We build machines to order, one customer at a time, and I keep getting asked for an automatic flat screen printer with a running table: the table comes out to the operator for loading, then runs back under the screen. The print is 400 x 600 mm. Frames are 600 deep, 30 thick and 700 to 1,050 long, the longest being for the full print. Work runs from thin sheet that mustn't lift with the mesh to parts 150 thick and 15 kg. I'd like 300 prints an hour with one person loading, each landing within 0.1 mm of the last. That person has both hands full when a print starts, and will lean on the table with 300 N. Loading height should be between 800 and 1,050 mm.

Jobs change daily. The operator needs to nudge the work 4 mm any way and turn it half a degree, set the squeegee's force from 50 to 200 N, and get at the blades to clean them. It's a print shop, so expect ink and solvent everywhere. People walk round all sides: nothing may move within reach of a hand, yet I don't want a door to open for every print. Safety distances to ISO 13855.

With its doors shut it has to fit 1,700 wide, 2,500 deep and 2,250 high, and weigh under 800 kg so we can roll it in. Customers have 230 V single phase at 16 A, and air at 5 to 7 bar. We'll make about 60 a year. We're a small machine-building shop with no foundry or press tools, and nobody here lays out circuit boards.

The designer's answer:

**Getting the table out from under the screen**

Three loads shape the machine: 15 kg of work moved fast, a person leaning on the table, and a screen that must come down to the same height every time. At 300 prints an hour I have 12 s for each, loading included.

The screen's clamp rails are 632 long and the table is 600 deep, so the table must travel (632 + 600)/2 = 616 mm before it is clear. I take 750, which leaves 134 mm of daylight. A 20 x 20 ball screw at 3,000 rpm gives 1,000 mm/s. A 10 mm lead would halve that and add 1.5 s to every print. The 750 W servo's 2.39 N m gives 2.39 x 2π/0.020 x 0.9 = 675 N. With about 47 kg of table and 15 kg of work, that is some 11 m/s², less what the screw's and motor's own inertia takes. A belt would be simpler, but it would put its stretch into the 0.1 mm.

Two 20 mm rails stand 300 apart. A 300 N lean on the table's side edge, 250 outside the nearer rail, lifts the far one with 300 x 250/300 = 250 N, against a static rating of over 20,000 N for each ball block.

Ink mustn't reach the screw, so a stainless deck covers the drive. The table stands on two 19 mm legs that run in 28 mm slots, with a drip tray under each slot. One leg is bored for vacuum. The skin has 600 holes of 1.5 mm at 20 pitch, fed by a side channel blower at 0.12 bar.

For registration, the table's top slides on four brass pads, pushed by three M10 x 1 spindles: 1 mm a turn, 7 mm each way. A 140 N spring along each spindle takes up the play, and two levers lock the top. The plenum under the skin is cast tooling plate, bought flat and stress-free, because channels are cut into one face.

**Hanging the screen from behind**

Four corner posts would carry the screen evenly, but two would stand between operator and table, and all four would have to move together. I use one tower at the rear with one screw. The price is overhang. I estimate the lifted group at 70 kg, with 8 kg of screen and ink: 765 N. If all of it hung at the head's centre, 525 ahead of the rails, the moment would be 402 N m. Blocks 146 apart turn that into 2,750 N, or about 1,380 N each on two 25 mm rails.

An air cylinder could lift this, but parts from nothing to 150 thick would each need a hand-set stop. A servo on a 25 x 10 screw goes to any height. It gives 1,350 N against the 765. Its spring-applied brake holds 4 N m; the weight back-drives the screw with 765 x 0.010/2π = 1.2 N m. The mesh waits 215 above the table, so a 150 mm part passes under the clamp rails' 2.4 mm lips with 62 to spare.

The hangers slide along T-slots in the beam to suit the frame. Between the bolt heads in their rails there is room for 1,101, and the rails open 41.6 for the frame's thickness.

**Drawing the ink**

The squeegee and flood blade stand 62 apart with the ink between them, so a 600 print needs about 660 of carriage travel. I give it 700. At the left end the squeegee's edge, with the blade tilted 10 degrees, is 308 from the middle, just 8 past the print. A rodless air cylinder would change speed with the drag, so a 400 W servo, a 5:1 reducer and a 25 mm belt drive the carriage: 1.27 x 5 x 0.95/0.0191 = 315 N. At 200 N of print force, even a friction coefficient of 1 asks only 200 N.

Each blade has its own 32 mm cylinder, giving 345 N at 5 bar. A precision regulator in the squeegee's line sets the force. The guides are what I watch. The blade's edge is 190 below the lower bushings, and the bushings are 70 apart. At 315 N of drag the lower pair takes 315 x (190 + 70)/70 = 1,170 N, or 585 each. That is why the rods are 16 mm and the bushings sit in two stacked blocks.

For cleaning, the head swings up 40 degrees after two knobs are loosened. Their cones pull into countersinks, which leaves no play when the head is locked. A gas spring carries most of its weight.

**Keeping hands out with the front open**

A door at the front for every print is ruled out, so a light curtain guards the opening and the other sides have switched doors with toughened glass windows. With 14 mm beams, ISO 13855 asks 2,000 mm/s x 0.08 s = 160 mm for a stop in 80 ms. With the table fully out, its knobs are 190 behind the curtain. That distance, the travel and the tower take up most of the booth's 2,100 depth. The cycle starts from a foot pedal, which leaves both hands free.

**Building sixty a year**

The frame is sawn mild-steel tube, mostly 63.5 square with a 2 mm wall, and 3 mm under the bed. Welding will pull it out of true, and facing a whole frame needs a very large mill. Instead one 12 mm ground steel bed carries both the table's rails and the tower, on ten laminated shims peeled until it lies flat. Covers and doors are laser-cut sheet, the doors folded, with rivet nuts wherever a tube wall is too thin to tap.

Beam and columns are 6063 extrusions. A column has a 140 x 37 recess along 956 mm, which is a lot to mill from solid, and a die needs no press of ours. Besides the holes, only the rail seats are machined. Most of the other structural pieces are 6061, milled or cut; spindles, pins and lock knobs are turned from free-cutting steel.

Drives, PLC and safety relay are bought units on a galvanised backplate behind the right cover, so there are no boards to lay out. One energy chain climbs from the tower to the beam, a second runs from the beam to the head's carriage, and a third under the deck guides the vacuum hose.

Assembly goes upward: frame, bed and table drive, deck, then the tower lowered in through the open roof. The table's legs drop through the slots and are screwed from below. The table's motor goes in from below too: with its brake it is 165 long, and the deck's rear bar stands over it. Beam and head follow, then electrics, covers, roof and doors. For service the table runs forward and a 330 x 510 hatch opens on the screw and motor. The five grease nipples come to it with the table about 300 forward, still some 120 under the table's rear edge.

**Against the brief**

- Print 400 x 600: met with the squeegee tilted up to 15 degrees; at the full 20 its edge stops about 6 short of the print's left end. The squeegee is 420 long. With a 1,050 frame the hangers allow the whole stroke; a 700 frame cuts it to about 200 each way, so short frames mean short prints.
- Frames and 150 mm parts: met, as above.
- Carrying 15 kg and the 300 N lean: met. While a hand is in the curtain the table's motor has no torque, and a sideways push could roll the table back. So the motor has a brake like the lift's, which makes it 40 longer: 300 N along the rails turns the screw with 300 x 0.020/2π = 0.95 N m, against 4.
- Loading height: met, 925.
- Thin sheet held down: to be tested. Over the holes alone the vacuum holds only 13 N; what spreads under the sheet adds to it. Open holes beside the work must be taped.
- 300 an hour: to be tested. At set speeds the moves take 1.5 s for the table, 2.1 for the lift and 2.8 for the blades, leaving 5.6 s for loading, ramps and raising the blades. Each load also breaks the curtain, which vents the air, and refilling takes part of that.
- 0.1 mm repeat: to be tested, once the table has stops to lay the work against. I still have to draw them, and they must also hold a 15 kg part when the table brakes: from 1,000 mm/s in 80 ms that takes 15 x 1/0.08 = 188 N.
- Registration: met. The two front knobs are 580 apart, and for 4 mm and half a degree at once they need 4 + 290 x tan 0.5° = 6.5 mm of their 7 each way. With 5, work already moved 4 mm toward or away from the operator would have only 0.2 degrees left.
- Squeegee force: met by calculation. On the piston's 691 mm², 50 to 200 N takes 0.7 to 2.9 bar, less the blade's weight, and the regulator spans 0.1 to 7.
- Blade access: met through the side doors, as the swing lifts the squeegee's edge 92 at the back and 362 at the front, but the gas spring gives 24 N m at its rated force against an estimated 30 with the head down. It pushes harder when compressed; the balance needs checking. The spring must be sized from the weighed head, so that it can't sink onto someone's hands.
- ISO 13855: at the front, the distance is met if the stop takes 80 ms, which must be measured. The curtain's field ends 58 below the head rail, room enough for a hand to reach over it, so a fixed steel strip closes that gap and laps the field by 10. At the side doors it is missed: the beam's ends move about 60 inside them, where 1,600 mm/s x 0.08 s asks 128, and the catches don't lock. Those doors need locks that release only once everything stands still. I still have to work out where a lock and its tongue fit beside each catch, and what signals the standstill. The rear doors meet the 128 if the stop takes 80 ms: the stroke motor, the nearest moving piece in reach, stays 170 inside.
- Hands full at the start, and no door to open for a print: met, by the pedal and the curtain.
- Size: met. 1,537 wide over the feet, 2,249 deep from pedal to air filter, 2,010 high. Open doors stand out another 0.7 m.
- Mass: to be weighed. My first estimate was 620 kg, but the pieces add up to roughly 720.
- Supply: air met, as the air unit takes 5 to 7 bar. The current isn't shown: 3,000 W/230 V = 13 A, with table and lift moving in turn, but a power factor below 0.82 would take it past 16 A. I must add up the input currents of drives, blower and power supply before release.
- Ink and solvent: the deck and trays shield the drive. Solvent can craze acrylic, so the panes are toughened glass, which accounts for about 20 kg more than acrylic would. Vapour stays open: the booth has no extraction, and the blower and switchgear aren't explosion-protected. I have to ask which solvents will be used, and their flash points, before settling either.

The model that follows doesn't have the door locks, the work stops or the right gas spring yet. I won't release it for building without the locks and stops, because they keep somebody from being hurt. So does the right gas spring, but choosing it takes a built head to weigh: it must be in before anyone swings that head up.

design.py (build123d, millimetres) builds the pieces and their assembly, and ends with product, the parts list, where each made piece names the folder of its shop programs. Part 1 of 6:

FILE: design.py
"""Enclosed running-table flat screen printer for a 400 x 600 print: servo table, lift and stroke, two air-lifted blades."""

from collections import defaultdict
from contextlib import contextmanager
from math import cos, radians, sin

from build123d import *


X, Y, Z = Vector(1, 0, 0), Vector(0, 1, 0), Vector(0, 0, 1)
SIDES = (-1, 1)
MIDDLE = [(0, 0)]


def pair(size, centre=0):
    """Two values, size apart."""
    return centre - size / 2, centre + size / 2


def row(count, pitch, centre=0):
    return [centre + (k - (count - 1) / 2) * pitch for k in range(count)]


def grid(us, vs):
    return [(u, v) for u in us for v in vs]


def shifted(spots, du, dv=0):
    return [(u + du, v + dv) for u, v in spots]


def bolt_circle(d, angles=(45, 135, 225, 315)):
    return [(d / 2 * cos(radians(a)), d / 2 * sin(radians(a))) for a in angles]


# ---------------------------------------------------------------- sizes

# ISO 261 coarse pitches, ISO 273 clearance holes, counterbores for ISO 4762 heads
PITCH = {3: 0.5, 4: 0.7, 5: 0.8, 6: 1, 8: 1.25, 10: 1.5, 12: 1.75, 16: 2}
CLEARANCE = {3: 3.4, 4: 4.5, 5: 5.5, 6: 6.6, 8: 9, 10: 11, 12: 13.5}
COUNTERBORE = {3: 6.5, 4: 8, 5: 9.5, 6: 11, 8: 15, 10: 18}
WASHER = {6: (6.4, 12, 1.6), 8: (8.4, 16, 1.6), 10: (10.5, 20, 2)}  # ISO 7089
THICK_WASHER = (5.3, 15, 2)  # DIN 7349
WIDE_WASHER = (6.4, 18, 1.6)  # ISO 7093
HEX_HEAD = {8: (13, 5.3), 12: (18, 7.5)}  # ISO 4017
RIVET_NUT = {4: dict(hole=6.1, grip=2, length=10.5), 6: dict(hole=9.1, grip=3, length=15)}
CLINCH_HOLE, STUD_FLANGE = 5.4, 1.5
G18, G38, G1 = (9.7, 0.907), (16.66, 1.337), (33.2, 2.309)  # ISO 228 pipe threads: diameter, pitch

# Stock sheet
GAUGE_20, GAUGE_18, GAUGE_16, GAUGE_14, GAUGE_11, BRACKET_T = 0.91, 1.21, 1.52, 1.9, 3.04, 4.76
CORNER_GAP = 0.3
EDGE_BREAK = 0.25  # on the cut edges of sheets and posts that a hand meets

# Seats: the chamfer at the mouth, a reamer's oversize for a slip or bonded fit, and its undersize for a press fit
LEAD_IN, SLIP, TIGHT = 0.5, 0.03, 0.03

# Frame
WIDTH, FRAME_TOP, FRAME_FOOT, DECK_Z = 1500, 2007, 90, 830
DEPTH = 2100  # the rear bay takes the same pair of doors as the front
TUBE, WALL, HEAVY_WALL = 63.5, 2, 3
SPAN = WIDTH - 2 * TUBE
BAY = DEPTH - SPAN - 3 * TUBE
POST_X = (WIDTH - TUBE) / 2
FRONT_Y, MIDDLE_Y, REAR_Y = TUBE / 2, BAY + 1.5 * TUBE, DEPTH - TUBE / 2
FRONT_BAY_Y, REAR_BAY_Y = (FRONT_Y + MIDDLE_Y) / 2, (MIDDLE_Y + REAR_Y) / 2
BASE_Z, SILL_Z, HEAD_RAIL_Z = FRAME_FOOT + TUBE / 2, DECK_Z - TUBE / 2, FRAME_TOP - TUBE / 2
BAR_W, BAR_H = 50.8, 25.4
GIRDER_X, TIE_YS = 290, (1050, 1500)
CRUSH_SLEEVE, CRUSH_WALL, CRUSH_L, CRUSH_HOLE = 15.875, 2.4, 67, 16
ROOF_EDGE, ROOF_SCREWS, SHORT_SCREWS = 2, row(4, 400), pair(400)
COVER_SCREWS, REAR_SCREWS, INLET_SCREWS = row(4, 400), (-640, -170, 300), (400, 640)
COVER_EDGE, COVER_H, INLET_X, INLET_W = 20, 710, 535, 390
COVER_Z = (BASE_Z + SILL_Z) / 2
OUTLET_SLOT, OUTLET_SLOTS = (120, 6), grid(row(4, 150), row(8, 18, 150))
CASTER_PLATE_L, CASTER_PLATE_T, CASTER_OFFSET = 200, 7.94, 115
CASTER_HOLES = grid(pair(44), pair(70))
FOOT_D, FOOT_H, FOOT_STUD = 100, 28, 140
CURTAIN, CURTAIN_X, CURTAIN_Z, CURTAIN_SCREWS = (28, 1060, 30), 714, 1365, grid([19], pair(700))  # light curtain behind the front posts
CURTAIN_STRIP_H, CURTAIN_STRIP_Z, CURTAIN_STRIP_SLOT = 85, 1917.5, (120, 10)

# Deck
DECK_T, DECK_W = GAUGE_16, SPAN - 2
DECK_UNDER = DECK_Z - DECK_T
REAR_SILL_Z = SILL_Z - DECK_T
SLOT_X, SLOT_W, SLOT_YS = 203, 28, (372, 1570)
DECK_BAR_YS, DECK_SCREWS = (203, 1740), pair(66)
STRINGER, STRINGER_WALL, STRINGER_L, STRINGER_XS = 25.4, 1.2, 1480, (168, 250, 650)
DECK_SEAM, SEAM_GAP, TOWER_GAP, REAR_DECK_SCREWS = 1745, 1, 5, row(3, 600)
HATCH, HATCH_Y, LEDGE_W, LEDGE_SCREWS = (330, 510), 1435, 40, grid(pair(220), [10])
DRIP_TRAY, DRIP_X = (78, 1240, 20), 216
WIRE_X, WIRE_Y, CURTAIN_WIRE_Y = 700, 586, 170
WIRE_HOLES = ((WIRE_X, WIRE_Y), (CURTAIN_X, CURTAIN_WIRE_Y))

# Console, drawer and knee recess
CONSOLE_Y, CONSOLE_FOOT, CONSOLE_RAIL_H = 14, 610, 88.9
CONSOLE_RAIL_Z, KNEE_TOP = CONSOLE_FOOT - CONSOLE_RAIL_H / 2, CONSOLE_FOOT - CONSOLE_RAIL_H
CONTROLS_Z, BUTTON_X, BUTTON_HOLE = 707, 200, 22.3  # IEC 60947-5-1 mounting hole
TOUCH_SIZE, TOUCH_GLASS, TOUCH_CUTOUT = (226, 172), (200, 146), (215, 152)
TOUCH_SCREWS = grid(pair(190), pair(100))
DRAWER_W, DRAWER_H, DRAWER_L, TRAY_H, DRAWER_TRAVEL = 500, 85, 300, 70, 220
RUNNER_T, RUNNER_L, SLIDE_T, SLIDE_HOLES, TRAY_HOLES = 4.76, 320, 12.7, grid(pair(220), [0]), grid(pair(130), [0])
TRAY_W, SLIDE_Y = DRAWER_W - 2 * SLIDE_T, GAUGE_18 + DRAWER_L / 2
CONSOLE_RAIL_L = (SPAN - DRAWER_W) / 2 - RUNNER_T
PULL_SIZE, PULL_CUTOUT, DRAWER_PULL_UP = (116, 42), (106, 32), 12
KNEE_Y, KNEE_FOOT, KNEE_LAP = 200, 85, 30
KNEE_RAIL_Y = KNEE_Y + GAUGE_18 + TUBE / 2
KNEE_H = KNEE_TOP - GAUGE_18 - KNEE_FOOT
VENT_X, VENT_Z, VENT_RADII, VENT_SLOT, VENT_SPOKE = 618, 286, (21, 32, 43, 54, 65), 7, 12
VENT_CORNER = 1  # lets the chamfer mill run right round each slot
FAN_HOLES = grid(pair(105), pair(105))  # 120 mm fan
GLAND_X, GLAND_Z, GLAND_HOLE = 654, 168, 12.3
PEDAL_X, PEDAL_Y = 548, -75
FLOOR_Z = FRAME_FOOT + 6

# Doors
DOOR_T, DOOR_DEPTH, DOOR_GAP, DOOR_OPEN, DOOR_SWING = GAUGE_18, 20, 2, 112, 180
DOOR_W, NARROW_DOOR_W = SPAN / 2 - 3.5, BAY - 4.5
DOOR_FOOT, DOOR_TOP = DECK_Z + 16, FRAME_TOP - TUBE - 5.5
DOOR_H, DOOR_Z = DOOR_TOP - DOOR_FOOT, (DOOR_TOP + DOOR_FOOT) / 2
STILE, WINDOW_H, WINDOW_R, WINDOW_ZS = 120, 385, 50, pair(502)
PANE_T, PANE_LAP, PANE_SCREW_IN = 4, 15, 5
PULL_FROM_EDGE = 62
HINGE_ZS, HINGE_OFF, HINGE_REACH, HINGE_HOLES = pair(860), 6, 16, pair(30)
HINGE_ON_POST = TUBE / 2 + DOOR_GAP / 2 - HINGE_REACH
CATCH_OFFSET, CATCH_HOLES = 33, pair(32)
CATCH_PAIR = [s * CATCH_OFFSET + u for s in SIDES for u in CATCH_HOLES]

# Profile guides after ISO 12090: rail width and height, its screw and that screw's hole, block width, length and height, the block's holes
GUIDE = {
    15: dict(w=15, h=15, screw=4, hole=4.5, sink=5.3, block=(34, 61.4), top=28, holes=grid(pair(26), pair(26)), thread=5),
    20: dict(w=20, h=17.5, screw=5, hole=6, sink=8.5, block=(44, 77.5), top=30, holes=grid(pair(36), pair(32)), thread=6),
    25: dict(w=23, h=22, screw=6, hole=7, sink=9, block=(48, 84), top=40, holes=grid(pair(35), pair(35)), thread=8),
}
RAIL_PITCH, PLAY = 60, 0.05
PAD_HOLE_ZONE, BEAM_HOLE_ZONE = 0.4, 0.2  # ISO 1101 position of the threads under the long rails, which are ordered with their holes in a zone of 0.3
SHOULDER_W, SHOULDER_H = 5, 3  # a rail's reference edge
BUFFER_D, END_BUFFER_D, SENSOR_H, SENSOR_EYE, DOG_D, DOG_GAP = 20, 30, 7, 10, 14, 2
TRIP, OVERRUN = DOG_D / 2 + 2, 4  # a limit sensor trips 2 past the end of the travel, and the buffers touch at 4

# Servo motors: flange, pilot, bolt circle, screw, shaft, key
SERVO = {80: dict(pilot=70, holes=bolt_circle(90), screw=6, shaft=19, reach=35, key=6), 60: dict(pilot=50, holes=bolt_circle(70), screw=5, shaft=14, reach=30, key=5)}
SERVO_FLANGE_T, TABLE_MOTOR_L, LIFT_MOTOR_L, STROKE_MOTOR_L = 8, 165, 165, 110
POWER_PLUG, ENCODER_PLUG, PLUG_H = 55, 15, 16
COUPLING_AT, COUPLING_L, SCREW_END, SCREW_JOURNAL = 12, 66, 53, 81
NUT_ANGLES = (0, 45, 135, 180, 225, 315)  # DIN 69051-5 flange

# Tower
TOWER_W, TOWER_TOP, COLUMN_W = 636, 1725, 65
TOWER_Y, TOWER_D = 1870, 200
TOWER_FRONT = TOWER_Y - TOWER_D / 2
COLUMN_X = TOWER_W / 2 - COLUMN_W
TOWER_SLOT, COLUMN_GROOVE = 25, (57, 8, 3)
RECESS_D, RECESS_W, COLUMN_WALL, COLUMN_SEAT = 37, 140, 5, 12
COLUMN_BOLTS = grid((11, 52), pair(168))
TOWER_BOLTS = [(s * (COLUMN_X + u), v) for s in SIDES for u, v in COLUMN_BOLTS]
TOWER_FOOT_T, TOWER_CAP_T = 25, 19
FOOT_BOLTS, FOOT_DOWELS, DOWEL_D, DOWEL_SLOT = grid(pair(420), pair(140)), grid(pair(300), [0]), 10, 16
DOWEL_SEAT = DOWEL_D - 0.02  # P7
TOWER_FRONT_SCREWS, TOWER_BACK_ZS = pair(380), (860, 1270, 1680)

# Bed and table drive; stations along a ball screw count from its motor's flange
BED_Z, BED_T, BED_W, BED_YS, BED_WING_Y = 725, 12, 350, (350, 2030), 1682
SHIM_D, SHIM_T = 50, 2
GIRDER_TOP = BED_Z - BED_T - SHIM_T
GIRDER_Z = GIRDER_TOP - TUBE / 2
CRUSH_Z = GIRDER_TOP - HEAVY_WALL - CRUSH_L
BED_BOLT_XS, GIRDER_BOLT_YS = pair(140), (1700, 2005)
BED_BOLTS = grid(BED_BOLT_XS, (MIDDLE_Y, *TIE_YS)) + grid(pair(2 * GIRDER_X), GIRDER_BOLT_YS)
BED_WINDOW_W, BED_WINDOWS, BED_HATCH = 100, ((390, 490), (560, 1010), (1090, 1405), (1544, 1768)), 120
BED_NOTCH, FOOT_WINDOW, FOOT_WINDOW_XS = (480, 50), (56, 170), pair(206)
TABLE_Y, TABLE_TRAVEL, TABLE_LEAD = 1345, 750, 20
TABLE_RAIL_X, TABLE_RAIL_L, TABLE_RAIL_Y = 150, 1160, TABLE_Y - TABLE_TRAVEL / 2
TABLE_RAIL_SCREWS, TABLE_BLOCK_YS = row(20, RAIL_PITCH), pair(300)
PAD_W, PAD_H, PAD_L, PAD_SCREWS = 25.4, 25, 1210, row(4, 320)
TABLE_MOTOR_Y, SUPPORT_CENTRE = 1565, 28
TABLE_SCREW_Z = BED_Z + SUPPORT_CENTRE
TABLE_THREAD, BK_AT, BF_AT = (140, 1035), 120, 1046
BK_HOLES, BF_HOLES = grid(pair(54), pair(15)), grid(pair(54), [0])  # BK15, BF15
MOTOR_PLATE_T, MOTOR_PLATE_W, MOTOR_EAR, MOTOR_EAR_SCREWS = 19, 90, (160, 22), pair(130)
TABLE_NUT_D, TABLE_NUT_HOLES = 36, bolt_circle(47, NUT_ANGLES)
NUT_HOUSING_W, NUT_HOUSING_L, NUT_HOUSING_DROP, NUT_HOUSING_SCREWS = 84, 40, 24, grid(pair(68), pair(22))
HOUSING_WINGS, TABLE_BUFFER_XS, TABLE_BUFFER_UP = (176, 13), pair(140), 5
STOP_BLOCK, STOP_BLOCK_SCREWS = (36, 50, 48), grid([0], pair(26))
STOP_BLOCKS = grid(TABLE_BUFFER_XS, pair(TABLE_TRAVEL + NUT_HOUSING_L + 2 * (END_BUFFER_D + OVERRUN) + STOP_BLOCK[1], TABLE_RAIL_Y))
STOP_BLOCK_BOLTS = [p for at in STOP_BLOCKS for p in shifted(STOP_BLOCK_SCREWS, *at)]
TABLE_CARRIAGE, TABLE_CARRIAGE_T = (432, 360), 12.7
TABLE_CARRIAGE_Z = BED_Z + PAD_H + GUIDE[20]["top"]
CARRIAGE_WINDOW, CARRIAGE_WINDOW_YS = (200, 110), pair(200)
TABLE_BLOCK_SCREWS = [(s * TABLE_RAIL_X + v, y + u) for s in SIDES for y in TABLE_BLOCK_YS for u, v in GUIDE[20]["holes"]]
TABLE_SENSOR_X, TABLE_SENSORS = 105, (TABLE_Y + TRIP, TABLE_Y - 60, TABLE_Y - TABLE_TRAVEL - TRIP)
TABLE_DOG_L = TABLE_CARRIAGE_Z - BED_Z - SENSOR_H - DOG_GAP
GREASE_BLOCK, GREASE_Y, GREASE_SCREWS, GREASE_PORTS = (110, 16, 20), 166, grid(pair(96), [0]), grid(row(5, 16), [12])
GREASE_DROPS = pair(190)
GREASE_HOLES = [*grid([-TABLE_RAIL_X], GREASE_DROPS[::-1]), (0, -NUT_HOUSING_L / 2 - 5), *grid([TABLE_RAIL_X], GREASE_DROPS)]

# Table
TABLE_W, TABLE_H, TABLE_TOP = 800, 70, 925
TABLE_D = 600
LEG_L, LEG_H, LEG_T, LEG_SCREWS = TABLE_CARRIAGE[1], 67, 19, row(3, 165)
LEG_BOLTS = grid(pair(2 * SLOT_X), LEG_SCREWS)
LEG_Z = TABLE_CARRIAGE_Z + TABLE_CARRIAGE_T
TABLE_BASE, TABLE_BASE_T = (750, 550), 12.7
TABLE_BASE_TOP = LEG_Z + LEG_H + TABLE_BASE_T
BASE_WINDOW, BASE_WINDOW_YS = (310, 190), pair(240)
PLENUM_T, SKIN_T = 19.05, GAUGE_16
PLENUM_Z = TABLE_TOP - SKIN_T - PLENUM_T
STAGE_H = PLENUM_Z - TABLE_BASE_TOP
VACUUM_PITCH, VACUUM_HOLE, VACUUM_BORE, VACUUM_PORT = 20, 1.5, 14, (-SLOT_X, 110)
VACUUM_XS, VACUUM_YS = row(30, VACUUM_PITCH), row(20, VACUUM_PITCH)
CHANNEL_W, CHANNEL_D, MANIFOLD_W = 10, 6, 24
TABLE_LOCK_XS = pair(704)  # each lock pulls on the line between two pads
TABLE_PAD_D, TABLE_PADS = 30, grid(TABLE_LOCK_XS, pair(280))
RING_D, RING_BORE, O_RING, O_RING_SQUEEZED = 56, 34, (44, 3), 2.4
TABLE_LOCKS, TABLE_LOCK_HOLE, LOCK_WASHER_T = grid(TABLE_LOCK_XS, [-105]), 34, 6
LEVER_L, LEVER_HUB, LEVER_TIP, LEVER_T, LEVER_THROW = 115, 28, 16, 7.94, 90
REGISTER_X, REGISTER_TRAVEL, REGISTER_IN = 290, 7, 60
ADJUSTERS = {"register left": (-REGISTER_X, REGISTER_IN - TABLE_D / 2, -90), "register right": (REGISTER_X, REGISTER_IN - TABLE_D / 2, -90), "register side": (TABLE_W / 2 - REGISTER_IN, 0, 0)}
ADJUSTER, ADJUSTER_H, ADJUSTER_SCREWS, SPINDLE_UP = (60, 50), 28, grid(pair(46), pair(36)), 17
REGISTER_NUT, REGISTER_PEG, PEG_H, PEG_SLOT = 24, 10, 12, (44, 9)
SPINDLE_KNOB, SPINDLE_SHANK, SKIRT_SLOT, CLIP_HOLE = (25, 14), (14, 42), (44, 16), 22
SPRING_D, SPRING_WIRE, SPRING_COILS, SPRING_FREE, SPRING_L, ANCHOR_D = 14, 2, 39, 102, 160, 6  # 2.4 N/mm, 140 N as fitted
SPRINGS = [(x, -117, -90) for x in pair(490)] + [(0, 0, 0)]  # one along each adjuster

# Beam
BEAM_Z, BEAM_L, BEAM_H = 1400, 1360, 190
BEAM_Y, BEAM_D, BEAM_WALL, BEAM_BACK = 1680, 60, 5, 10
BEAM_RECESS, BEAM_CHANNEL = (124, 27), (54, 50)  # height and depth
T_SLOT_ZS, T_MOUTH, T_LIP, T_ROOM, T_NUT_HOLES = pair(157), 10, 4, (17, 10), pair(36)
END_CAP_T, END_CAP_SCREWS = 6.35, grid((-76, 0, 76), [BEAM_BACK / 2 - BEAM_D])
BEAM_COVER_H, BEAM_COVER_OFF = 118, 21
COVER_BLOCK_L, BEAM_COVER_SCREWS = 80, grid(row(3, 26), pair(42))
COVER_BLOCK_X = (BEAM_L - COVER_BLOCK_L) / 2
CROSS_PLATE_L, CROSS_PLATE_T, CROSS_PLATE_BOLTS = 790, 19.05, grid((-378, -342, 342, 378), pair(152))
CROSS_PLATE_WINDOW = (410, 120)

# Lift
LIFT_UP, LIFT_LEAD, SCREEN_Z, OFF_CONTACT = 130, 10, 1140, 3
LIFT_DOWN = SCREEN_Z - TABLE_TOP - OFF_CONTACT
SLIDER_T, SLIDER_H, SLIDER_TAIL, SLIDER_SCREWS = 19, 230, 68, row(4, 50)
SLIDER_X = COLUMN_X + RECESS_D - GUIDE[25]["top"] - SLIDER_T / 2
SLIDER_NOSE = BEAM_Y + BEAM_D + CROSS_PLATE_T - TOWER_Y
SLIDER_TOP = TOWER_TOP - TOWER_CAP_T - BEAM_Z - LIFT_UP - OVERRUN - END_BUFFER_D
LIFT_BLOCK_ZS = pair(146)
LIFT_BLOCK_SCREWS = [(v, z + u) for z in LIFT_BLOCK_ZS for u, v in GUIDE[25]["holes"]]
LIFT_RAIL_L, LIFT_RAIL_Z, LIFT_RAIL_SCREWS = 600, 1359, row(10, RAIL_PITCH)
STOP_POST, STOP_POST_L, STOP_POSTS, STOP_GAP, CREEP = 25.4, 295, grid(pair(476), [0]), 0.2, 6
BRIDGE_W, BRIDGE_T, BRIDGE_SCREWS = 100, 25, row(3, 36)
LIFT_NUT_D, LIFT_NUT_HOLES = 40, bolt_circle(51, NUT_ANGLES)
LANTERN_D, LANTERN_L, LANTERN_LID, LANTERN_SCREWS, LANTERN_PORT = 106, 103, 8, bolt_circle(90, (0, 90, 180, 270)), 24
LIFT_MOTOR_Z = BED_Z - LANTERN_L
COLUMN_Z = BED_Z + TOWER_FOOT_T
COLUMN_L = TOWER_TOP - TOWER_CAP_T - COLUMN_Z
FLANGE_PILOT, FLANGE_HOLES, FK_T, FF_T = 57, bolt_circle(70), 22, 11  # FK20, FF20
LIFT_THREAD = (156, 1072)
LIFT_SENSOR_Y, LIFT_DOG_UP, FOOT_LEAD_HOLE = 52, 30, (170, 40)
LIFT_SENSORS = [BEAM_Z + LIFT_DOG_UP + z for z in (CREEP - LIFT_DOWN - DOG_D / 2, 60, LIFT_UP + TRIP)]  # creep, home, upper limit
LIFT_DOG_L = GUIDE[25]["top"] - SENSOR_H - DOG_GAP

# Stroke
STROKE = 350
STROKE_RAIL_ZS, STROKE_RAIL_L, STROKE_RAIL_SCREWS, STROKE_BLOCK_XS = pair(87), 1000, row(17, RAIL_PITCH), pair(90)
STROKE_BLOCK_SCREWS = [(x + u, z + v) for x in STROKE_BLOCK_XS for z in STROKE_RAIL_ZS for u, v in GUIDE[15]["holes"]]
LEAD_HOLE_X, LEAD_HOLE = 446, 14
PULLEY_X, PULLEY_TEETH, BELT_PITCH, BELT_W, BELT_T, REDUCTION = 560, 24, 5, 25, 1.7, 5  # HTD 5M
PULLEY_R, PULLEY_W, PULLEY_FRONT, END_WASHER = 18.5, 32, -15, (5.5, 20, 2)
REDUCER_PILOT, REDUCER_HOLES, REDUCER_L = 40, bolt_circle(52), 80
IDLER_PLATE, IDLER_PLATE_T, IDLER_SCREWS, IDLER_HOLE, IDLER_SLOT = (100, 50), 12.7, grid(pair(68), [0]), 28, 16
JACK_BLOCK, JACK_X, JACK_SCREWS, JACK_UP = (14, 44, 18), -497, grid([0], pair(28)), 9
CARRIAGE, CARRIAGE_T = (160, 170), 12
CARRIAGE_BACK = GUIDE[15]["top"] - BEAM_RECESS[1]
BELT_CLAMP, BELT_CLAMP_DROP, BELT_CLAMP_SCREWS, JAW_T, JAW_SCREWS = (84, 42.5), 5.5, grid(pair(30), [5]), 4.76, grid(row(3, 30), [12])
CLAMP_TEETH, HORNS_L, HORN_DEPTHS = 16, 224, (9.5, 18.5)
HOME_X = BELT_CLAMP[0] / 2  # home is the middle, which no setting of the hangers shuts off
SPACER, SPACER_T, SPACER_ZS, SPACER_SCREWS = (110, 22), 15, pair(148), pair(36)
SADDLE_BACK = CARRIAGE_BACK + CARRIAGE_T + SPACER_T

# Head
SADDLE_T, SADDLE_HALF = 12, ((55, -85), (92, -45), (92, 75), (35, 108))
HEAD_ARM, HEAD_ARM_TAIL, PIVOT_Y, PIVOT_Z, PIVOT_D = 62, 30, 1595, 1420, 12
HEAD_SWING, LOCK_RADIUS, LOCK_SLOT, LOCK_SEAT, LOCK_TIP, LOCK_THREAD, LOCK_TURNS = 40, 110, 10.2, 19, 12, 24, 12
LOCK_HUB, LOCK_GRIP = (20, 43), (40, 24)
CHEEK_T, CHEEK_ZS, CHEEK_SCREWS = 12, pair(124), pair(80)
CHEEK_NOSE = ((-50, 96), (-92, 96), (-138, 35), (-138, CHEEK_ZS[0]))
CHEEK_X, CHEEK_BACK = HEAD_ARM / 2 + PLAY, BEAM_Y - SADDLE_BACK - SADDLE_T - PIVOT_Y
REST_BAR, REST_Y, REST_SCREWS = (32, 20), -120, grid(pair(16), [10])
STRUT_FOOT, STRUT_HEAD, STRUT_X, STRUT_EYE, STRUT_PIN = (-37, -47), (-175, -20), -55, (18, 10), 10  # the gas spring's eyes, from the pivot
CYLINDER_BLOCK, CYLINDER_BLOCK_H, HEAD_Z = (146, 110), 73, 1383
BUSH_BLOCK, BUSH_BLOCK_H = (114, 110), 75
HEAD_TOP, HEAD_ARM_TOP = HEAD_Z + CYLINDER_BLOCK_H, PIVOT_Z + HEAD_ARM / 2
HEAD_ARM_NOSE = TABLE_Y + CYLINDER_BLOCK[1] / 2 - PIVOT_Y
HEAD_BOLT_ZS = (-7, 17)
BLADE_X, BLADE_LIFT, GUIDE_YS = 31, 30, pair(70)
GUIDE_RODS, BUSH_BLOCK_SCREWS = grid(pair(2 * BLADE_X), GUIDE_YS), grid([0], GUIDE_YS)
GUIDE_ROD_D, GUIDE_ROD_L, BUSHING_D, BUSHING_L, BUSHING_PILOT = 16, 160, 28, 37, 5  # LM16UU, 70 apart: 585 N each at the stroke's rated force
CYLINDER_L, CYLINDER_NOSE, CYLINDER_PORTS, PORT_FACE, ROD_PITCH, ROD_NUT_ROOM = 155, (24, 16), (15, 140), 17, 1.25, 20
SLEEVE_D, SLEEVE_L, SLEEVE_THREAD, KNOB_D, KNOB_H = 22, 115, 22, 37, 16
GUARD_W, GUARD_H, GUARD_FOOT, GUARD_TIP, GUARD_SCREWS = 50, 150, 32, 24, grid(pair(20), [22])
YOKE_TOP, YOKE_BAR, YOKE_T, YOKE_LUG = 1276, (104, 18), 28, (16, 10)
TILT_W, TILT_EAR, TILT_DROP = 35, (12, 27.5), 25
TILT_RADIUS, TILT_RANGE, TILT_ROOF, TILT_SIDE, ROCK_GAP, BALANCE_SCREWS = 19, 20, (146, 8), (60, 25, 8), 2, grid([-4], pair(130))
SQUEEGEE_L, SQUEEGEE_H, SQUEEGEE_T, SQUEEGEE_TILT, RUBBER_NIP, SQUEEGEE_BITE = 420, 50, 9, 10, 0.3, 0.5
SQUEEGEE_EDGE_Z = SCREEN_Z - OFF_CONTACT - SQUEEGEE_BITE  # it presses the mesh down onto the work
HOLDER_BACK, HOLDER_JAW, HOLDER_H, STRIP_T, BLADE_SCREWS = 12, 8, 36, 4.76, row(5, 90)
HOLDER_SEAT, ROCKER_BOLT = -SQUEEGEE_T / 2 - HOLDER_JAW, [(0, -HOLDER_BACK / 2)]
STRIP_SCREWS = grid(BLADE_SCREWS, [-(HOLDER_BACK + HOLDER_H) / 2])
SQUEEGEE_PIVOT_Z = round(SQUEEGEE_EDGE_Z + (TILT_DROP + HOLDER_BACK + SQUEEGEE_H) * cos(radians(SQUEEGEE_TILT)) + SQUEEGEE_T / 2 * sin(radians(SQUEEGEE_TILT)), 1)
FLOOD_L, FLOOD_BAR, FLOOD_PIVOT_Z, FLOOD_LIP = SQUEEGEE_L + 25, (15.875, 25.4), 1217, (14, 30)
FLOOD_SCREWS = grid(row(4, 120), [-FLOOD_BAR[1] / 2])
REGULATOR_Y, VALVES_Y, REGULATOR_SCREWS, VALVE_SCREWS = 1445, 1525, grid(pair(50), [0]), grid([0], pair(84))
PRESS_TUBE_X, VALVE_INLET_X = 38, -23  # the press tubes pass beside the chain mast as the head swings up

# Screen holder
HANGER_XS = {"left hanger": -326, "right hanger": 378}
HANGER_W, HANGER_T, HANGER_DROP, WEB_T, WEB_SCREWS = 75, 16, 188, 15.88, (-170, -118, -66, 66)
WEB_FOOT = -213
WEB_OUTLINE = ((0, WEB_FOOT), (560, WEB_FOOT), (560, WEB_FOOT + 10), (170, -180), (55, -120), (55, 68), (HANGER_T, BEAM_H / 2), (0, BEAM_H / 2))
WEB_WINDOW = (136, 12)
HANGER_BUFFERS, LIMIT_EYE, LIMIT_LEAD, LIMIT_TIE_X, LIMIT_SAG = grid(pair(70), [0]), (6 - HANGER_W / 2, 22), (3, -62), 342, 110  # behind the cover strip
ARM, ARM_L, ARM_SCREWS, ARM_ACCESS, ARM_SLEEVE_L = 38.1, 635, (30, 120, 210), 16, 36
ARM_Z = BEAM_Z + WEB_FOOT - ARM / 2
CLAMP_L, CLAMP_H, CLAMP_W, CLAMP_BOLTS = 632, 54, 50, pair(540)
CLAMP_LIP, CLAMP_WEB, CLAMP_TOP = 2.4, 6, 10
CLAMP_Z = SCREEN_Z - CLAMP_LIP + CLAMP_H / 2
CLAMP_SCREWS = grid(row(3, 200), [22])
SCREEN_D, BACK_STOP_T, BACK_STOP_JAW, BACK_STOP_SCREW = 600, 12.7, 9, 40
RAIL_SPACER, RAIL_SPACER_T, LEVEL_LUG, LEVEL_GAP = 32, 12, 10, 3

# Energy chains: height, width and link pitch
LIFT_CHAIN, LIFT_CHAIN_Y, LIFT_CHAIN_ZS, LIFT_CHAIN_END_X, LIFT_CHAIN_END_ZS = (35, 75, 45), 1830, (835, 1375), 492, (1425, 1515)
CHAIN_SCREWS = grid((12, 32), [0])
STROKE_CHAIN, STROKE_CHAIN_XS, STROKE_CHAIN_END_X, STROKE_CHAIN_TOP = (18, 50, 30), (-140, 490), 10, 1628
STROKE_CHAIN_Y, STROKE_CHAIN_SCREWS, STROKE_BEND_X = BEAM_Y + 34, grid([12], pair(24)), -312
MAST_W, MAST_FOOT, MAST_SCREWS = 50, 87, grid(pair(30), [98])
CHAIN_BRACKET, CHAIN_BRACKET_SCREWS = (42, 100, 132), grid([484], (12, 76))
BOX_X, BOX_SCREWS = 413, grid([0], pair(152))
HOSE_CHAIN, HOSE_END_L, HOSE_BEND, HOSE_X, HOSE_CHAIN_YS = (41, 50, 46), 92, 90, -352, (1173, 1540)
HOSE_CHAIN_ZS = pair(2 * HOSE_BEND, TABLE_CARRIAGE_Z - BRACKET_T - HOSE_CHAIN[0] / 2 - HOSE_BEND)
HOSE_ARM, HOSE_ARM_SCREWS, SHELF_X = ((HOSE_X, -175), (125, 155)), grid((-208, -182), [140]), -GIRDER_X - (TUBE + BAR_W) / 2

# Electrics and air
BACKPLATE, BACKPLATE_FLANGE, BACKPLATE_END_H, BACKPLATE_Z = (1480, 440), (1360, 25), 424, 390
BACKPLATE_X = GIRDER_X + TUBE / 2 + GAUGE_14
BACKPLATE_ZS = pair(400)
DUCT_L, DUCT_W, DUCT_H, DUCT_ZS, DUCT_SCREWS, DUCT_PITCH = 1340, 50, 70, pair(360), row(3, 600), 20
DIN_L, DIN_X, DIN_H = 800, -230, 7.5  # EN 60715 rail, 35 x 7.5
DIN_SCREWS = row(3, 385, DIN_X)
# Rail-mounted gear: place along the backplate, width, height, depth
GEAR = {"Terminal block": (-550, 80, 60, 66), "PLC": (-400, 180, 90, 80), "Safety relay": (-260, 60, 100, 110), "Relay": (-190, 36, 80, 70), "Power supply": (-120, 60, 125, 113),
        "Fuse holder": (-60, 36, 82, 66), "Breaker": (-10, 36, 85, 72), "Contactor": (50, 45, 78, 88), "Earth block": (151, 32, 60, 66)}
CONTACTOR_XS = (50, 110)
FILTER_X, FILTER_SCREWS = 230, grid([0], pair(130))
DRIVE_XS, DRIVE_SCREWS, DRIVE_DEPTH = {"table": 340, "stroke": 460, "lift": 580}, grid([0], pair(176)), 160
PANEL_SCREWS = (grid(DUCT_SCREWS, DUCT_ZS) + grid(DIN_SCREWS, [0]) + [(FILTER_X, v) for _, v in FILTER_SCREWS] + [(x, v) for x in DRIVE_XS.values() for _, v in DRIVE_SCREWS])
EARTH_STUD, FRAME_EARTH_Z, SIDE_EARTH, REAR_EARTH = (660, -110), 280, (1950, 560), (560, 440)
ISOLATOR_AT, MAINS_AT, AIR_AT, DUMP_AT, GROMMETS_AT = (620, 605), (620, 300), (520, 480), (450, 480), ((380, 480), (450, 620))
DUMP_SCREWS = grid(pair(28), [-32])
ISOLATOR_DEPTH, MAINS_HOLE, GROMMET_HOLE, MAINS_SCREWS, AIR_SCREWS = 62, 50, 14, grid(pair(60), pair(60)), grid(pair(64), [40])
INLET_NUTS = shifted(MAINS_SCREWS, *MAINS_AT) + shifted(MAINS_SCREWS, *ISOLATOR_AT) + shifted(AIR_SCREWS, *AIR_AT) + shifted(DUMP_SCREWS, *DUMP_AT)
BLOWER_X, BLOWER_Y, BLOWER_FEET, BLOWER_BAR_Z, MOUNT_H = -440, 1180, (pair(200), pair(120)), 135, 20
BLOWER_Z = BLOWER_BAR_Z + BAR_H / 2 + MOUNT_H
BLOWER_INLET, RELIEF_L = (-45, -190, 45), 60
BLOWER_OUTLET = (-BLOWER_INLET[0], *BLOWER_INLET[1:])
EXHAUST_AT, EXHAUST_D, EXHAUST_HOLE = (BLOWER_X + BLOWER_OUTLET[0], 830), 32, 40

# Cable ways
OVER_PANEL, CHAIN_LANES = 630, row(4, 13)
LIFT_LOOP = ((385, 1705, [0.1, 0, 1]), (446, 1775, [1, 0, 0]), (503, 1705, [-0.05, 0, -1]))
TRUNK_DROOP = ((560, 1800, 1250), (455, 1762, 1254))


# ---------------------------------------------------------------- features

STANDING = (Align.CENTER, Align.CENTER, Align.MIN)


def on_x(x, spots):
    return [Vector(x, u, v) for u, v in spots]


def on_y(y, spots):
    return [Vector(u, y, v) for u, v in spots]


def on_z(z, spots):
    return [Vector(u, v, z) for u, v in spots]


def boss(points, way, d, length, mode=Mode.ADD):
    """A cylinder from each point along way."""
    with Locations(*[Plane(p, z_dir=way).location for p in points]):
        Cylinder(d / 2, length, align=STANDING, mode=mode)


def drill(points, way, d, depth):
    boss(points, way, d, depth, Mode.SUBTRACT)


def seat(points, way, d, depth):
    """A bore that locates something, with a lead-in."""
    drill(points, way, d, depth)
    with Locations(*[Plane(p, z_dir=way).location for p in points]):
        Cone(d / 2 + LEAD_IN, d / 2, LEAD_IN, align=STANDING, mode=Mode.SUBTRACT)


def tap(points, way, m, depth, blind=False, pitch=None):
    """Tapped holes at the major diameter; under a blind one the tap drill runs three pitches on."""
    drill(points, way, m, depth)
    if blind:
        pitch = pitch or PITCH[m]
        drill(points, way, round(m - pitch + 0.01, 1), depth + 3 * pitch)


def clear(points, way, m, depth, sink=0):
    """Clearance holes for screws of size m, counterbored sink deep."""
    drill(points, way, CLEARANCE[m], depth)
    if sink:
        drill(points, way, COUNTERBORE[m], sink)


def block(xs, ys, zs, mode=Mode.ADD):
    """A box between limits."""
    with Locations((sum(xs) / 2, sum(ys) / 2, sum(zs) / 2)):
        Box(abs(xs[1] - xs[0]), abs(ys[1] - ys[0]), abs(zs[1] - zs[0]), mode=mode)


def area(us, vs, radius=0, mode=Mode.ADD):
    """A rectangle between limits, in the open sketch."""
    size = abs(us[1] - us[0]), abs(vs[1] - vs[0])
    with Locations((sum(us) / 2, sum(vs) / 2)):
        if radius:
            RectangleRounded(*size, radius, mode=mode)
        else:
            Rectangle(*size, mode=mode)


def slab(size, zs, radius, mode=Mode.ADD):
    """A rounded rectangle about the z axis, extruded between two heights."""
    with BuildSketch(Plane.XY.offset(zs[0])) as outline:
        RectangleRounded(*size, radius)
    extrude(outline.sketch, zs[1] - zs[0], mode=mode)


def rail_seat(plane, size, length, side=1):
    """Milled into an extrusion's raised land, along the plane's x: a true floor, and a shoulder that the rail is pushed against."""
    w = GUIDE[size]["w"]
    with BuildSketch(plane) as outline:
        area(pair(length + 12), (-side * w / 2, side * (w / 2 + 1)), 5)
    extrude(outline.sketch, SHOULDER_H, mode=Mode.SUBTRACT)


def hexagon(across_flats, zs, mode=Mode.ADD):
    with BuildSketch(Plane.XY.offset(zs[0])) as outline:
        RegularPolygon(across_flats / 2, 6, major_radius=False)
    extrude(outline.sketch, zs[1] - zs[0], mode=mode)


def turned(*profile, mode=Mode.ADD):
    """A profile of (diameter, z) points revolved about z."""
    with BuildSketch(Plane.XZ) as half:
        Polygon(*[(d / 2, z) for d, z in profile], align=None)
    revolve(half.sketch, Axis.Z, mode=mode)


def stepped(start, *steps, mode=Mode.ADD):
    """A shaft along z from start; each step is a diameter and the z at which it ends."""
    profile, z = [(0, start)], start
    for d, end in steps:
        profile += [(d, z), (d, end)]
        z = end
    turned(*profile, (0, z), mode=mode)


def tube_section(plane, w=TUBE, h=TUBE, wall=WALL):
    with BuildSketch(plane) as section:
        RectangleRounded(w, h, 2 * wall)
        RectangleRounded(w - 2 * wall, h - 2 * wall, wall, mode=Mode.SUBTRACT)
    return section.sketch


def flange(edge, out, length, leg, t, angle=90):
    """Folds a sheet up at the middle of its underside's edge: a bend of inside radius t, then a straight leg."""
    c, s = cos(radians(angle)), sin(radians(angle))
    outer, inner = Vector(2 * t * s, 2 * t * (1 - c)), Vector(t * s, t * (2 - c))
    with BuildSketch(Plane(edge, x_dir=out, z_dir=out.cross(Z))) as section:
        with BuildLine():
            RadiusArc((0, 0), outer, -2 * t)
            Polyline(outer, outer + Vector(c, s) * leg, inner + Vector(c, s) * leg, inner)
            RadiusArc(inner, (0, t), t)
            Line((0, t), (0, 0))
        make_face()
    extrude(section.sketch, length / 2, both=True)


def pan(w, h, depth, t):
    """A sheet with all four edges folded up, to outside sizes."""
    flat_w, flat_h = w - 4 * t, h - 4 * t
    Box(flat_w, flat_h, t, align=STANDING)
    for s in SIDES:
        flange((s * flat_w / 2, 0, 0), X * s, flat_h - 2 * CORNER_GAP, depth - 2 * t, t)
        flange((0, s * flat_h / 2, 0), Y * s, flat_w - 2 * CORNER_GAP, depth - 2 * t, t)


def corners(sketch, spots):
    """The sketch's vertices at these places."""
    return [v for v in sketch.vertices() if any(abs(v.X - u) + abs(v.Y - w) < 0.01 for u, w in spots)]


def adjuster_spots(spots):
    """A pattern of one registration adjuster, at all three of them."""
    return [tuple((Pos(x, y) * Rot(0, 0, turn) * Pos(u, v)).position)[:2] for x, y, turn in ADJUSTERS.values() for u, v in spots]


def anchor_spots(end):
    """Where the registration springs are hooked: to the table's base at -1, to its top at 1."""
    return [tuple((Pos(x, y) * Rot(0, 0, turn) * Pos(end * (SPRING_L + ANCHOR_D) / 2, 0)).position)[:2] for x, y, turn in SPRINGS]


def pane_screws(door_w):
    return grid(pair(door_w - 2 * STILE - 2 * PANE_SCREW_IN), pair(WINDOW_H - 2 * PANE_SCREW_IN))


# ---------------------------------------------------------------- frame


def post_nuts(front=(), left=()):
    """The hinges' places in a post's -y and -x faces, toward the edges named."""
    heights = [DOOR_Z - FRAME_FOOT + z + v for z in HINGE_ZS for v in HINGE_HOLES]
    return [(on_face(-TUBE / 2, grid([s * HINGE_ON_POST for s in edges], heights)), way, 4) for on_face, edges, way in ((on_y, front, Y), (on_x, left, X)) if edges]


def curtain_nuts(inward):
    """The light curtain's places in a front post's +y face."""
    return [(on_y(TUBE / 2, [(inward * (POST_X - CURTAIN_X + u), CURTAIN_Z - FRAME_FOOT + v) for u, v in CURTAIN_SCREWS]), -Y, 4)]


def rail_nuts(top=(), under=(), outside=(), h=TUBE, m=4):
    """Places along a rail's top, underside and +y face."""
    return [([X * x - way * (h / 2) for x in xs], way, m) for xs, way in ((top, -Z), (under, Z), (outside, -Y)) if xs]


# The tubes' walls are too thin to tap: points, way in and size of each tube's flush rivet nuts
TUBE_NUTS = {
    "Front left post": post_nuts(front=[1]) + curtain_nuts(1),
    "Front right post": post_nuts(front=[-1]) + curtain_nuts(-1),
    "Middle post": post_nuts(front=SIDES),
    "Rear post": post_nuts(front=[1], left=[1]),
    "Head rail": rail_nuts(top=ROOF_SCREWS, under=CATCH_PAIR),
    "Short head rail": rail_nuts(top=SHORT_SCREWS, under=[CATCH_OFFSET - BAY / 2 + u for u in CATCH_HOLES]),
    "Base rail": rail_nuts(outside=COVER_SCREWS),
    "Short rail": rail_nuts(outside=SHORT_SCREWS),
    "Wire sill": rail_nuts(outside=SHORT_SCREWS),
    "Sill": rail_nuts(top=CATCH_PAIR, outside=COVER_SCREWS),
    "Rear sill": rail_nuts(top=REAR_DECK_SCREWS, outside=REAR_SCREWS + INLET_SCREWS),
    "Rear base rail": rail_nuts(outside=REAR_SCREWS + INLET_SCREWS),
    "Panel upright": rail_nuts(under=[BACKPLATE_Z + z - (GIRDER_Z + BASE_Z) / 2 for z in BACKPLATE_ZS]),
    "Deck bar": rail_nuts(top=DECK_SCREWS, h=BAR_H),
    "Blower bar": rail_nuts(top=[BLOWER_X + u for u in BLOWER_FEET[0]], h=BAR_H, m=6),
    "Bearer": rail_nuts(top=pair(2 * DRIP_X), m=6),
    "Chain shelf": [(on_z(BAR_H / 2, shifted(CHAIN_SCREWS, HOSE_CHAIN_YS[0] - REAR_BAY_Y, SHELF_X - HOSE_X)), -Z, 4)],
}


def post(nuts):
    with BuildPart() as part:
        extrude(tube_section(Plane.XY), FRAME_TOP - FRAME_FOOT)
        for points, way, m in nuts:
            seat(points, way, RIVET_NUT[m]["hole"], WALL)
    return part.part


def make_front_left_post():
    return post(TUBE_NUTS["Front left post"])


def make_front_right_post():
    return post(TUBE_NUTS["Front right post"])


def make_middle_post():
    return post(TUBE_NUTS["Middle post"])


def make_rear_post():
    return post(TUBE_NUTS["Rear post"])


def rail(length, w=TUBE, h=TUBE, wall=WALL, nuts=(), bolts=(), wires=()):
    """A frame tube along x, drilled for rivet nuts, the bed's bolts and grommets."""
    with BuildPart() as part:
        extrude(tube_section(Plane.YZ, w, h, wall), length / 2, both=True)
        for points, way, m in nuts:
            seat(points, way, RIVET_NUT[m]["hole"], wall)
        if bolts:
            clear(on_z(h / 2, grid(bolts, [0])), -Z, 10, wall)
            drill(on_z(-h / 2, grid(bolts, [0])), Z, CRUSH_HOLE, wall)
        if wires:
            drill(on_z(h / 2, wires), -Z, GROMMET_HOLE, h)
    return part.part


def sleeve(length):
    """Takes a bolt's pull across a tube."""
    with BuildPart() as part:
        with BuildSketch():
            Circle(CRUSH_SLEEVE / 2)
            Circle(CRUSH_SLEEVE / 2 - CRUSH_WALL, mode=Mode.SUBTRACT)
        extrude(amount=length)
    return part.part


def make_crush_sleeve():
    return sleeve(CRUSH_L)


def make_head_rail():
    return rail(SPAN, nuts=TUBE_NUTS["Head rail"])


def make_short_head_rail():
    return rail(BAY, nuts=TUBE_NUTS["Short head rail"])


def make_cross_rail():
    return rail(SPAN)


def make_base_rail():
    return rail(SPAN, nuts=TUBE_NUTS["Base rail"])


def make_short_rail():
    return rail(BAY, nuts=TUBE_NUTS["Short rail"])


def make_wire_sill():
    return rail(BAY, nuts=TUBE_NUTS["Wire sill"], wires=[(FRONT_BAY_Y - y, x - POST_X) for x, y in WIRE_HOLES])


def make_sill():
    return rail(SPAN, nuts=TUBE_NUTS["Sill"])


def make_rear_sill():
    return rail(SPAN, nuts=TUBE_NUTS["Rear sill"])


def make_rear_base_rail():
    return rail(SPAN, nuts=TUBE_NUTS["Rear base rail"])


def make_bearer():
    return rail(SPAN, wall=HEAVY_WALL, nuts=TUBE_NUTS["Bearer"], bolts=BED_BOLT_XS)


def make_girder():
    return rail(SPAN, wall=HEAVY_WALL, bolts=[y - REAR_BAY_Y for y in GIRDER_BOLT_YS])


def make_tie():
    return rail(2 * GIRDER_X - TUBE, wall=HEAVY_WALL, bolts=BED_BOLT_XS)


def make_upright():
    return rail(GIRDER_Z - BASE_Z - TUBE)


def make_panel_upright():
    return rail(GIRDER_Z - BASE_Z - TUBE, nuts=TUBE_NUTS["Panel upright"])


def make_knee_post():
    return rail(SILL_Z - BASE_Z - TUBE)


def make_console_rail():
    return rail(CONSOLE_RAIL_L, h=CONSOLE_RAIL_H)


def make_front_bar():
    return rail(SPAN, BAR_W, BAR_H)


def make_deck_bar():
    return rail(SPAN, BAR_W, BAR_H, nuts=TUBE_NUTS["Deck bar"])


def make_blower_bar():
    return rail(SPAN, BAR_H, BAR_H, HEAVY_WALL, nuts=TUBE_NUTS["Blower bar"])


def make_chain_shelf():  # the vacuum hose's chain rolls out on it
    return rail(SPAN + 2 * TUBE, BAR_W, BAR_H, nuts=TUBE_NUTS["Chain shelf"])


def make_caster_plate():
    """Closes a corner post, and carries its levelling foot and caster."""
    with BuildPart() as part:
        with BuildSketch():
            area(pair(TUBE), (-TUBE / 2, CASTER_PLATE_L - TUBE / 2), 2 * WALL)
            Circle(17.5 / 2, mode=Mode.SUBTRACT)
        extrude(amount=CASTER_PLATE_T)
        tap(on_z(0, shifted(CASTER_HOLES, 0, CASTER_OFFSET)), Z, 6, CASTER_PLATE_T)
    return part.part


def make_runner():
    """Caps a console rail and carries a drawer slide."""
    with BuildPart() as part:
        with BuildSketch():
            area((0, RUNNER_L), pair(CONSOLE_RAIL_H))
        extrude(amount=RUNNER_T)
        tap(on_z(0, shifted(SLIDE_HOLES, SLIDE_Y)), Z, 4, RUNNER_T)
    return part.part


# ---------------------------------------------------------------- panels, deck, drawer and doors


def plain_sheet(w, h, t):
    with BuildPart() as part:
        with BuildSketch():
            Rectangle(w, h)
        extrude(amount=t)
    return part.part


def make_knee_roof():
    return plain_sheet(SPAN, KNEE_Y + GAUGE_18 - KNEE_LAP, GAUGE_18)


def make_knee_cheek():
    return plain_sheet(KNEE_Y - KNEE_LAP, KNEE_H, GAUGE_18)


def make_curtain_strip():  # shuts the gap over the light curtain's field; the front doors' leads pass through its slot
    with BuildPart() as part:
        with BuildSketch():
            Rectangle(SPAN, CURTAIN_STRIP_H)
            with Locations((0, FRAME_TOP - TUBE - 5 - CURTAIN_STRIP_Z)):
                SlotOverall(*CURTAIN_STRIP_SLOT, mode=Mode.SUBTRACT)
        extrude(amount=GAUGE_18)
    return part.part


def make_front_floor():
    return plain_sheet(SPAN, MIDDLE_Y - KNEE_RAIL_Y - TUBE, GAUGE_20)


def make_rear_floor():
    with BuildPart() as part:
        with BuildSketch():
            Rectangle(SPAN, SPAN)
        extrude(amount=GAUGE_20)
        drill(on_z(0, shifted([EXHAUST_AT], 0, -REAR_BAY_Y)), Z, EXHAUST_HOLE, GAUGE_20)
    return part.part


def make_console_panel():
    with BuildPart() as part:
        with BuildSketch():
            area(pair(SPAN), (CONSOLE_FOOT - CONTROLS_Z, DECK_UNDER - CONTROLS_Z))
            Rectangle(*TOUCH_CUTOUT, mode=Mode.SUBTRACT)
        extrude(amount=GAUGE_16)
        drill(on_z(0, grid(pair(2 * BUTTON_X), [0])), Z, BUTTON_HOLE, GAUGE_16)
    return part.part

def make_knee_panel():
    with BuildSketch() as vent:
        for r in reversed(VENT_RADII):
            Circle(r)
            Circle(r - VENT_SLOT, mode=Mode.SUBTRACT)
        for turn in (0, 90):
            Rectangle(3 * VENT_RADII[-1], VENT_SPOKE, rotation=turn, mode=Mode.SUBTRACT)
        fillet(vent.vertices(), VENT_CORNER)
    with BuildPart() as part:
        with BuildSketch():
            area(pair(SPAN), (KNEE_FOOT - VENT_Z, KNEE_FOOT + KNEE_H - VENT_Z))
            with Locations(*grid(pair(2 * VENT_X), [0])):
                add(vent.sketch, mode=Mode.SUBTRACT)
        extrude(amount=GAUGE_18)
        for s in SIDES:
            clear(on_z(0, shifted(FAN_HOLES, s * VENT_X)), Z, 4, GAUGE_18)
        drill([(GLAND_X, GLAND_Z - VENT_Z, 0)], Z, GLAND_HOLE, GAUGE_18)
    return part.part


SIDE_COVER_SCREWS = grid([FRONT_BAY_Y + u for u in SHORT_SCREWS] + [REAR_BAY_Y + u for u in COVER_SCREWS], pair(SILL_Z - BASE_Z))
REAR_SCREW_ZS = (BASE_Z - COVER_Z, REAR_SILL_Z - COVER_Z)
ROOF_HOLES = grid(ROOF_SCREWS, (FRONT_Y, REAR_Y)) + grid(pair(2 * POST_X), [FRONT_BAY_Y + u for u in SHORT_SCREWS] + [REAR_BAY_Y + u for u in ROOF_SCREWS])
DECK_HOLES, REAR_DECK_HOLES = grid(DECK_SCREWS, DECK_BAR_YS), grid(REAR_DECK_SCREWS, [REAR_Y])


def make_side_cover():
    with BuildPart() as part:
        with BuildSketch():
            area((COVER_EDGE, DEPTH - COVER_EDGE), pair(COVER_H), 5)
        extrude(amount=GAUGE_18)
        clear(on_z(0, SIDE_COVER_SCREWS), Z, 5, GAUGE_18)
    return part.part


def make_rear_cover():  # its slots let out the fans' air
    with BuildPart() as part:
        with BuildSketch():
            area((COVER_EDGE - WIDTH / 2, INLET_X - INLET_W / 2 - DOOR_GAP), pair(COVER_H), 5)
            with Locations(*shifted(OUTLET_SLOTS, REAR_SCREWS[1])):
                SlotOverall(*OUTLET_SLOT, mode=Mode.SUBTRACT)
        extrude(amount=GAUGE_18)
        clear(on_z(0, grid(REAR_SCREWS, REAR_SCREW_ZS)), Z, 5, GAUGE_18)
    return part.part


def make_inlet_panel():
    with BuildPart() as part:
        with BuildSketch():
            RectangleRounded(INLET_W, COVER_H, 5)
            for (x, z), d in ((ISOLATOR_AT, MAINS_HOLE), (MAINS_AT, MAINS_HOLE), *grid(GROMMETS_AT, [GROMMET_HOLE])):
                with Locations((x - INLET_X, z - COVER_Z)):
                    Circle(d / 2, mode=Mode.SUBTRACT)
        extrude(amount=GAUGE_14)
        clear(on_z(0, shifted(grid(INLET_SCREWS, REAR_SCREW_ZS), -INLET_X)), Z, 5, GAUGE_14)
        drill(on_z(0, shifted(INLET_NUTS, -INLET_X, -COVER_Z)), Z, CLINCH_HOLE, GAUGE_14)
    return part.part


def make_backplate():
    """Drawn face down, as it is folded; its two flanges reach back between the uprights."""
    t = GAUGE_14
    (w, h), (length, depth) = BACKPLATE, BACKPLATE_FLANGE
    with BuildPart() as part:
        with BuildSketch() as outline:
            Rectangle(length, h - 4 * t)
            RectangleRounded(w, BACKPLATE_END_H, 5)
            fillet(corners(outline, grid(pair(length), pair(BACKPLATE_END_H))), 3)
        extrude(amount=t)
        for s in SIDES:
            flange((0, s * (h / 2 - 2 * t), 0), Y * s, length, depth - 2 * t, t)
        clear(on_z(0, grid(pair(REAR_Y - MIDDLE_Y), BACKPLATE_ZS) + [(EARTH_STUD[0], -EARTH_STUD[1])]), Z, 5, t)
        drill(on_z(0, PANEL_SCREWS), Z, CLINCH_HOLE, t)
    return part.part


def make_roof():
    with BuildPart() as part:
        with BuildSketch():
            area(pair(WIDTH - 2 * ROOF_EDGE), (ROOF_EDGE, DEPTH - ROOF_EDGE), WALL)
        extrude(amount=GAUGE_20)
        clear(on_z(0, ROOF_HOLES), Z, 5, GAUGE_20)
    return part.part


def make_deck():
    """Goes in before the table, whose legs run in its slots."""
    with BuildPart() as part:
        with BuildSketch():
            area(pair(DECK_W), (0, DECK_SEAM), 2)
            area(pair(TOWER_W), (DECK_BAR_YS[1], TOWER_FRONT - TOWER_GAP), 2)
            for s in SIDES:
                area(pair(SLOT_W, s * SLOT_X), SLOT_YS, 3, Mode.SUBTRACT)
            area(pair(HATCH[0] + SEAM_GAP), pair(HATCH[1] + SEAM_GAP, HATCH_Y), 3, Mode.SUBTRACT)
        extrude(amount=DECK_T)
        clear(on_z(0, DECK_HOLES), Z, 5, DECK_T)
    return part.part


def make_rear_deck():
    with BuildPart() as part:
        with BuildSketch():
            area(pair(DECK_W), (DECK_SEAM + SEAM_GAP, DEPTH), 2)
            area(pair(TOWER_W + 4 * SEAM_GAP), (DECK_BAR_YS[1], TOWER_FRONT + TOWER_D + TOWER_GAP), 2, Mode.SUBTRACT)
            area((0, TOWER_W / 2 + LIFT_CHAIN[0]), pair(LIFT_CHAIN[1], LIFT_CHAIN_Y), 5, Mode.SUBTRACT)
        extrude(amount=DECK_T)
        clear(on_z(0, REAR_DECK_HOLES), Z, 5, DECK_T)
    return part.part


def make_stringer():  # stiffens the deck along its slots and edges
    return rail(STRINGER_L, STRINGER, STRINGER, STRINGER_WALL)


HATCH_HOLES = [(u, s * (HATCH[1] / 2 - v)) for s in SIDES for u, v in LEDGE_SCREWS]


def make_hatch():
    with BuildPart() as part:
        with BuildSketch():
            RectangleRounded(*HATCH, 3)
        extrude(amount=DECK_T)
        clear(on_z(0, HATCH_HOLES), Z, 4, DECK_T)
    return part.part


def make_hatch_ledge():
    with BuildPart() as part:
        with BuildSketch():
            Rectangle(2 * STRINGER_XS[0] - STRINGER - SEAM_GAP, LEDGE_W)
        extrude(amount=BRACKET_T)
        tap(on_z(0, LEDGE_SCREWS), Z, 4, BRACKET_T)
    return part.part


DRIP_SCREW = [(0, MIDDLE_Y - sum(SLOT_YS) / 2)]


def make_drip_tray():  # keeps what falls through a deck slot from the switchgear; sealant shuts its corners and its screw
    with BuildPart() as part:
        pan(*DRIP_TRAY, GAUGE_18)
        clear(on_z(0, DRIP_SCREW), Z, 6, GAUGE_18)
    return part.part


def make_drawer_front():
    with BuildPart() as part:
        with BuildSketch():
            RectangleRounded(DRAWER_W - 3, DRAWER_H, 2)
            with Locations((0, DRAWER_PULL_UP)):
                RectangleRounded(*PULL_CUTOUT, 2, mode=Mode.SUBTRACT)
        extrude(amount=GAUGE_18)
    return part.part


def make_drawer_tray():
    t = GAUGE_18
    with BuildPart() as part:
        with BuildSketch():
            area(pair(TRAY_W - 4 * t), (-DRAWER_L / 2, DRAWER_L / 2 + CORNER_GAP))
        extrude(amount=t)
        flange((0, DRAWER_L / 2 + CORNER_GAP, 0), Y, TRAY_W - 4 * t - 2 * CORNER_GAP, TRAY_H - 2 * t, t)
        for s in SIDES:
            flange((s * (TRAY_W / 2 - 2 * t), 0, 0), X * s, DRAWER_L, TRAY_H - 2 * t, t)
            clear(on_x(s * TRAY_W / 2, shifted(TRAY_HOLES, 0, TRAY_H / 2)), X * -s, 4, t)
    return part.part


def door(w):
    """A folded pan, alike top and bottom, so that it hangs on either hand."""
    with BuildPart() as part:
        pan(w, DOOR_H, DOOR_DEPTH, DOOR_T)
        with BuildSketch():
            with Locations(*grid([0], WINDOW_ZS)):
                RectangleRounded(w - 2 * STILE, WINDOW_H, WINDOW_R)
            with Locations((w / 2 - PULL_FROM_EDGE, 0)):
                RectangleRounded(*PULL_CUTOUT, 2, rotation=90)
        extrude(amount=DOOR_T, mode=Mode.SUBTRACT)
        for z in WINDOW_ZS:
            clear(on_z(0, shifted(pane_screws(w), 0, z)), Z, 4, DOOR_T)
        clear(on_z(0, grid([HINGE_REACH - (w + DOOR_GAP) / 2], [z + v for z in HINGE_ZS for v in HINGE_HOLES])), Z, 5, DOOR_T)
    return part.part


def make_door():
    return door(DOOR_W)


def make_narrow_door():
    return door(NARROW_DOOR_W)


def pane(door_w):
    with BuildPart() as part:
        with BuildSketch():
            RectangleRounded(door_w - 2 * STILE + 2 * PANE_LAP, WINDOW_H + 2 * PANE_LAP, PANE_LAP)
        extrude(amount=PANE_T)
        clear(on_z(0, pane_screws(door_w)), Z, 5, PANE_T)  # a size over the screws, which mustn't press on the glass
    return part.part


def make_pane():
    return pane(DOOR_W)


def make_narrow_pane():
    return pane(NARROW_DOOR_W)
